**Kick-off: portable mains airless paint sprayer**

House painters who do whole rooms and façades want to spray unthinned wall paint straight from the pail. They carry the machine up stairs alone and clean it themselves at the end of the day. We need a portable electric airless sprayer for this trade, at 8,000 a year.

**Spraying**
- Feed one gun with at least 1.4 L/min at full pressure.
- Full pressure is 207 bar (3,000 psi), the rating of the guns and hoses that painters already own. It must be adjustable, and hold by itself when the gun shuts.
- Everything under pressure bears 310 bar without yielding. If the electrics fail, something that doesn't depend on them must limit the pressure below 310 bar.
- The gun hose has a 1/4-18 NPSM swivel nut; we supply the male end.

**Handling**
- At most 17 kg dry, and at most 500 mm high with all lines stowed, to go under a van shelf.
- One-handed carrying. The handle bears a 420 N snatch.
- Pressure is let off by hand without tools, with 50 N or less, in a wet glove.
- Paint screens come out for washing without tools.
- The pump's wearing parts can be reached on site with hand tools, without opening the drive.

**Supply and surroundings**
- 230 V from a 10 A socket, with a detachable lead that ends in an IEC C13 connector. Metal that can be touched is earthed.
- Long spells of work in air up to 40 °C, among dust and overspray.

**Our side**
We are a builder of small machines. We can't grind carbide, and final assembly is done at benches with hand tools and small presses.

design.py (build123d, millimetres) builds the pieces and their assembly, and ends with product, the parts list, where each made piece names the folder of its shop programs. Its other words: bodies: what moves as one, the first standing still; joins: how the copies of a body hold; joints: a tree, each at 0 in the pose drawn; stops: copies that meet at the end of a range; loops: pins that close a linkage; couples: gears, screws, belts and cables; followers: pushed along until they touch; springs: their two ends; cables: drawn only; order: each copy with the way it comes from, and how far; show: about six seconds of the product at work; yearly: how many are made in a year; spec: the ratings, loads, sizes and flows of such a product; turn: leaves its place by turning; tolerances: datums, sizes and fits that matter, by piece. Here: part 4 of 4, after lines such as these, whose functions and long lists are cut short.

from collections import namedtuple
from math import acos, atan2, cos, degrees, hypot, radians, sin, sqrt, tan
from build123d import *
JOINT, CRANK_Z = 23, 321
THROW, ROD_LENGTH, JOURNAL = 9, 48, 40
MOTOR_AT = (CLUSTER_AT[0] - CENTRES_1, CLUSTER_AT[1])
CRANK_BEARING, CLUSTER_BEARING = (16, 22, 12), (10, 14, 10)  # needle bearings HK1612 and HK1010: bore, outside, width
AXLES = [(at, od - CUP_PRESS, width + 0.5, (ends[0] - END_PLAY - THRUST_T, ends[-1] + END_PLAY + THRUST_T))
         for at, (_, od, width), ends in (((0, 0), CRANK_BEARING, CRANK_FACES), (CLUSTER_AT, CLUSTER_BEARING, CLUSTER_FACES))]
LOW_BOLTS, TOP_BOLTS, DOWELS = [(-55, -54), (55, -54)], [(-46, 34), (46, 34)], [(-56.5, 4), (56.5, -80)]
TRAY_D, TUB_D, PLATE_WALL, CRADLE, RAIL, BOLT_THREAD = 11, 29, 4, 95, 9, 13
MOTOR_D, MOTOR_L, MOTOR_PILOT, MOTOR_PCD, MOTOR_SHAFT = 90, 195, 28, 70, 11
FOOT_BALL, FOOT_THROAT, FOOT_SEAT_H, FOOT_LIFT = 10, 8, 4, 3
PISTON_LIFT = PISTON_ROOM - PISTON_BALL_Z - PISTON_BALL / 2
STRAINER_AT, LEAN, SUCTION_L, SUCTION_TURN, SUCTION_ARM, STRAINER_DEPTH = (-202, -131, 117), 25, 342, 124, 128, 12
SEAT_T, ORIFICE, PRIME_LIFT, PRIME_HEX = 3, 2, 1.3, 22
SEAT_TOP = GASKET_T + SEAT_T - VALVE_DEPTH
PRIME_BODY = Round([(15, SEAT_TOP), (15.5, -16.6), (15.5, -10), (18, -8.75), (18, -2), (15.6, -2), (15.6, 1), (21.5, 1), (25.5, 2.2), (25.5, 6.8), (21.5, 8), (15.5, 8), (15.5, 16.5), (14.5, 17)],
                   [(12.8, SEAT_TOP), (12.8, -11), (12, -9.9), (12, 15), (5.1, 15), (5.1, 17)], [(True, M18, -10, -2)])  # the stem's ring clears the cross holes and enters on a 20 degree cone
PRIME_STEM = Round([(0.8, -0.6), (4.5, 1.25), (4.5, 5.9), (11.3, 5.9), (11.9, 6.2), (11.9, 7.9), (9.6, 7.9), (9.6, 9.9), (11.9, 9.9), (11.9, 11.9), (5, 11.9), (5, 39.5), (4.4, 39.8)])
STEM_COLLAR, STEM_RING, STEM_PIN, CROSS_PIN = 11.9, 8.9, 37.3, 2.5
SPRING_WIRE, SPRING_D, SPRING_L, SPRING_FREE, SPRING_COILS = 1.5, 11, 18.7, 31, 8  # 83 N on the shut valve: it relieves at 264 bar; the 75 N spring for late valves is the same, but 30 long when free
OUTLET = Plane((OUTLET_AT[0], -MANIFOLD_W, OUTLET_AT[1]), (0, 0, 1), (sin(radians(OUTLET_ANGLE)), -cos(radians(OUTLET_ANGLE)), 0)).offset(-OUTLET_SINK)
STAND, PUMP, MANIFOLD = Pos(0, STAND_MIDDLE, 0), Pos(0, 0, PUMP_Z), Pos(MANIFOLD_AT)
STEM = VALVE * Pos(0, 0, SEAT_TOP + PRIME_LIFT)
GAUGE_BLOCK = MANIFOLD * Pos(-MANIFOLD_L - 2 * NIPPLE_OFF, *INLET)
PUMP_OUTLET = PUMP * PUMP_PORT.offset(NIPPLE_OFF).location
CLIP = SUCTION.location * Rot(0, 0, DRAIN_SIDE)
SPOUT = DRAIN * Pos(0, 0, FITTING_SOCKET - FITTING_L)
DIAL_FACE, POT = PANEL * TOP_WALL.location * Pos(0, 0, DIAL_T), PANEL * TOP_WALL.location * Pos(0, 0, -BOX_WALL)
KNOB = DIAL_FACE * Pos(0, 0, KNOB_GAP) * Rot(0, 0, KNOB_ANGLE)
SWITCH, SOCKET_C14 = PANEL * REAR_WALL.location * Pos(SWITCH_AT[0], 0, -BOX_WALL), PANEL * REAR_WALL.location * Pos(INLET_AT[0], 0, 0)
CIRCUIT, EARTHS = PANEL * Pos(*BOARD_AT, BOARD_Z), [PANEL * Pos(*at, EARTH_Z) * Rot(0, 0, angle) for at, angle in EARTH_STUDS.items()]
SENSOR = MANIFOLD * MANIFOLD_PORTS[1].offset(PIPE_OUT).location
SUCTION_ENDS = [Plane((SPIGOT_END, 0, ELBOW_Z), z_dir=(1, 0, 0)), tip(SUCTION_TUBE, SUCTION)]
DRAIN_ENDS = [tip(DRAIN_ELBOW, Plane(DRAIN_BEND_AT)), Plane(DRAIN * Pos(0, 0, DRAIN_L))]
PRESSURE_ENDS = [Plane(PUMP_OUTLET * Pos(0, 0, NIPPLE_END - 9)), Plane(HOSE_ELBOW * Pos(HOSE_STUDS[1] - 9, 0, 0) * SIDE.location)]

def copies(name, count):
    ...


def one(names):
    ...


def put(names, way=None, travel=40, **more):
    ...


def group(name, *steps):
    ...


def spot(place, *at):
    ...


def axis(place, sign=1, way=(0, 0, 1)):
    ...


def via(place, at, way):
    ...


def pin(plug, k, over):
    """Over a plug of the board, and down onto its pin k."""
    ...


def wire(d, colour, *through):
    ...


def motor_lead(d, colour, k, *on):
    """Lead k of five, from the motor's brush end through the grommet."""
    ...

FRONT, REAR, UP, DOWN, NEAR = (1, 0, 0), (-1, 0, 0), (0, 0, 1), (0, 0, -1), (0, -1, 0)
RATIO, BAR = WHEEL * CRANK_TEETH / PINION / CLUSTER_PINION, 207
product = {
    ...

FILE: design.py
    "followers": [{"joint": "prime.slide", "between": one("Prime lever, Cam base"), "toward": -1}],
    "springs": [{"copy": "Prime spring-1", "from": ["lever", spot(STEM, 0, 0, STEM_COLLAR)], "to": ["frame", spot(STEM, 0, 0, STEM_COLLAR + SPRING_L)]}],

    # The leads end in plugs and tab receptacles, and those of the motor are tied inside the grommet; masked seats and threads earth cover, stand, manifold and outlet
    "cables": [
        *[wire(2.6, colour, via(SOCKET_C14, (x, 3, -31), DOWN), via(SWITCH, (-9.5, y, -27), UP)) for colour, x, y in (("brown", -7, 5.25), ("blue", 7, -5.25))],
        *[wire(2.6, colour, via(SWITCH, (0, y, -27), DOWN), *pin("J1", k, 26)) for colour, y, k in (("brown", 5.25, 1), ("blue", -5.25, 0))],
        wire(2.6, "green", via(SOCKET_C14, (0, 7, -31), DOWN), via(EARTHS[0], (14, 0, 1.65), REAR)), motor_lead(2.4, "green", 1, via(EARTHS[1], (14, 0, 1.65), REAR)),
        *[motor_lead(2.4, colour, 3 + k, via(CIRCUIT, (-42, -16 + 3 * k, 30), FRONT), *pin("J2", k, 26)) for k, colour in enumerate(("red", "black"))],
        *[motor_lead(1.4, "white", 2 * k, *[via(CIRCUIT, (x, -11 + 2 * k, 24), FRONT) for x in (-40, 10)], *pin("J5", k, 18)) for k in (0, 1)],
        *[wire(1.2, colour, via(POT, (5 - 5 * k, -16, -3.6), DOWN), *pin("J3", k, 22)) for k, colour in enumerate(("red", "yellow", "black"))],
        *[wire(1.2, colour, via(SENSOR, (1.5 * k - 1.5, 0, 22), UP), via(CIRCUIT, (-15, -44, 16 + 1.5 * k), FRONT), *pin("J4", k, 15)) for k, colour in enumerate(("red", "yellow", "black"))],
    ],
    "order": [
        put("Stand plate"), put("Near leg, Far leg", DOWN), put(copies("Tube plug", 4), FRONT), put(copies("Drip cup", 2), UP), put(copies("Cup screw", 2), UP, 90),
        group("pump",
              put("Pump body"), put("Throat packing", UP), put("Locknut", UP), put("Throat nut", UP),
              group("plunger", put("Piston valve"), put("Piston packing", UP), put("Piston ball", UP), put("Piston rod", UP)), put("@plunger", DOWN, 160),
              group("barrel", put("Cylinder"), put("Cylinder O-ring", UP)), put("@barrel", DOWN, 80),
              group("foot", put("Foot housing"), put("Foot O-ring", UP), put("Foot gasket", UP), put("Foot seat", UP), put("Foot ball", UP), put("Ball guide", UP)), put("@foot", DOWN, 30)),
        group("drive",
              put("Gear plate"), put("Crank bearing cup, Crank needles", FRONT), put("Cluster bearing cup, Cluster needles", FRONT), put(copies("Dowel", 2), FRONT),
              group("motor", put("Motor, Motor shaft"), put("Fan", REAR), put("Fan circlip", REAR, 10)), put("@motor", REAR, 100), put(copies("Motor screw", 4), FRONT),
              group("cluster", put("Pinion shaft"), put("Cluster key", DOWN), put("Cluster gear", REAR)), put("Crank washer, Cluster washer", FRONT), put("@cluster", FRONT),
              group("crank", put("Crank shaft"), put("Crank key", DOWN), put("Crank gear", REAR), put("Eccentric", FRONT, 50)), put("@crank", FRONT),
              group("rod", put("Connecting rod"), put("Needle cup, Needles", FRONT)), put("@rod", FRONT), put("Crank washer-2, Cluster washer-2", FRONT),
              group("housing", put("Drive housing"), *[put(f"{axle} bearing cup-2, {axle} needles-2", REAR, 60) for axle in ("Crank", "Cluster")]), put("@housing", FRONT, 60),
              put(copies("Front bolt", 2), FRONT), put(copies("Rear bolt", 2), REAR), put("@pump", DOWN, 110), put("Pump pin", FRONT, 50), put("Pin clip", in_place="opened"),
              put("Access cover", FRONT), put(copies("Access screw", 2), FRONT), put("Nipple-1", axis(PUMP_OUTLET), 20)),
        put("@drive", UP, 30), put(copies("Stand bolt", 4), DOWN), put("Shroud", REAR, 270), put(copies("Shroud screw with thread lock", 2), REAR),
        group("manifold",
              put("Manifold"), put("Seat gasket", NEAR), put("Prime seat", NEAR),
              group("valve", put("Prime stem"), put("Stem O-ring", NEAR), put("Prime spring", NEAR), put("Prime body", NEAR, 50)), put("@valve", NEAR),
              put("Cam base", NEAR), put("Prime lever", NEAR), put("Cross pin", FRONT), put("Union", REAR), put("Nipple-2", axis(OUTLET.location)), put("Transducer", UP),
              put("Gauge block", REAR), put("Hose elbow", DOWN), put("Gauge, Gauge pointer, Gauge window", NEAR),
              group("drain elbow", put("Drain fitting-1"), put("Drain elbow", DOWN)), put("@drain elbow", DOWN),
              group("filter", put("Filter"), put("Filter core", FRONT, 130)), put("@filter", FRONT, 90),
              group("cap", put("Filter cap"), put("Cap grip", REAR, 80), put("Cap O-ring", REAR)), put("@cap", FRONT, 70)),  # the grip is moulded on
        group("box",
              put("Control box"), put("Grommet", NEAR), put("Transducer grommet", DOWN), put("@manifold", DOWN, 50), put(copies("Manifold bolt", 2), NEAR, 60),
              put("Earth terminal", NEAR, 60), put("Earth washer", NEAR, 60), put("Earth screw", NEAR, 60), put("Mains inlet", axis(SWITCH)),
              put("Switch, Switch lever", path=[axis(SWITCH, -13), [0, 0, 3.5], axis(SWITCH, -16), [0, -50, 0]]), put("Switch nut", axis(SWITCH)), put("Switch boot", axis(SWITCH)),
              put("Potentiometer, Pot shaft", axis(POT, -1)), put("Pot nut", axis(POT)), put("Pressure knob", axis(POT)), put("Knob screw", axis(KNOB, 1, (0, 1, 0)), 12)),
        put("@box", NEAR), put(copies("Box bolt", 2), NEAR, 60), *[put(f"Earth {name}-2", NEAR, 60) for name in ("terminal", "washer", "screw")],
        group("board", put("Control board"), put("Triac, Bridge rectifier", axis(CIRCUIT, -1), 10)), put("@board", NEAR, 60), put(copies("Board screw", 6), NEAR, 60),
        put("Cover gasket", NEAR), put("Box cover", NEAR), put(copies("Cover screw", 4), NEAR),
        group("handle", put("Handle tube"), put("Handle nut", FRONT), put("Handle grip", REAR, 120)), put("@handle", REAR), put("Handle bolt", FRONT),
        # The whip hose comes with its ends on, and is bent into place and held by their swivel nuts
        *[put(f"Hose end-{k + 1}", end.z_dir, 20) for k, end in enumerate(PRESSURE_ENDS)], put("Pressure hose", in_place="threaded"),
        group("elbow", put("Swivel nut"), put("Swivel stem", UP), put("Suction elbow", DOWN), put("Suction gasket", UP)), put("@elbow", DOWN, 20),
        group("suction", put("Suction tube"), put("Strainer", axis(CLIP, -1))), put("@suction", axis(CLIP)),
        group("drain", put("Drain tube"), put("Drain fitting-2", axis(CLIP, -1)), put("Deflector", axis(CLIP, -1)), put("Tube clip", axis(CLIP, -1, FRONT))),
        put("@drain", axis(CLIP, 1, FRONT)),
        *[put(f"{line} ferrule-{k + 1}", end.z_dir, 30) for line, ends in (("Suction", SUCTION_ENDS), ("Drain", DRAIN_ENDS)) for k, end in enumerate(ends)],
        put("Suction hose, Drain hose", in_place="threaded"),  # pushed on their spigots and crimped at the bench, before the lines are fitted
    ],
    "show": [{"move": {"switch": 26}, "seconds": 0.4}, {"move": {"motor": 360 * RATIO}, "seconds": 1.5, "steady": True}, {"move": {"prime.turn": -90}, "seconds": 0.8},
             {"move": {"pressure": 80}, "seconds": 0.6}, {"move": {"motor": 1080 * RATIO, "gauge": 140}, "seconds": 3, "steady": True}],
    "tolerances": {
        **{name: {"general": "ISO 2768-mK", "features": [
            *[{"at": [*at, 4 * way], "d": dowel, "size": "H7", "position": 0.025} for at in DOWELS],
            *[{"at": [*at, seats[way > 0] + 4 * way], "d": od, "size": "JS6", "position": 0.04} for at, od, _, seats in AXLES], *more]}
           for name, way, dowel, more in (("Gear plate", -1, 5, [{"at": [*MOTOR_AT, 2 - TUB_D], "d": MOTOR_PILOT, "size": "H7", "position": 0.04}]), ("Drive housing", 1, 5.03, []))},
        **{name: {"general": "ISO 2768-mK", "features": [{"at": [d / 2, y, z], "size": "h6", "ra": 0.2} for z in places]}
           for name, d, y, places in (("Crank shaft", CRANK_BEARING[0], 0, (-10, 40)), ("Pinion shaft", CLUSTER_BEARING[0], 0, (-21, 18)), ("Eccentric", JOURNAL, -THROW, (JOINT,)))},
        # The two faces that the prime spring stands on set the relief pressure
        "Prime body": {"general": "ISO 2768-mK", "datums": [[7, 0, SEAT_TOP]], "features": [{"at": [4.5, 0, PRIME_BODY.inside[-3][1]], "place": 0.1}]},
        "Prime stem": {"general": "ISO 2768-mK", "datums": [[0, 0, PRIME_STEM.outside[0][1]]], "features": [{"at": [4.5, 0, STEM_COLLAR], "place": 0.1}]},
    },
    "spec": {
        "volts": 230, "watts": 700, "rpm": 4000, "size": [None, None, 443], "grams": 15200, "mates": [["Nipple-2", "NPT 1/4"]],  # 1/4-18 NPSM, its parallel form
        "work": [{"drive": "prime.turn", "by": "finger", "out": "prime.slide", "travel": PRIME_LIFT}],
        "loads": [{"joint": "crank", "newton_metres": 30}, {"on": "Handle grip-1", "newtons": 420, "way": list(UP)}, {"on": "Nipple-2", "newtons": 200, "way": list(NEAR)},
                  *[{"in": name, "bar": BAR} for name in one("Pump body, Cylinder, Foot housing, Manifold, Gauge block, Filter cap, Nipple-2")]],
        # The way to the gun, under pressure only from the foot valve on, then the open drain line
        "flows": [{"of": "paint", "bar": BAR, "in": spot(CLIP, 0, 0, -STRAINER_DEPTH + 2), "out": spot(MANIFOLD * OUTLET.location, 0, 0, 15),
                   "open": {"foot valve": FOOT_LIFT, "piston valve": round(PISTON_LIFT, 2), "prime.turn": -90}, "shut": {"foot valve": 0, "prime.turn": -90}, "bore": 2},
                  {"of": "paint", "bar": 2, "in": spot(GAUGE_BLOCK, -10, 0, 0), "out": spot(SPOUT, 0, 0, -4), "open": {"prime.turn": 0}, "shut": {"prime.turn": -90}, "bore": 1}],
    },
}
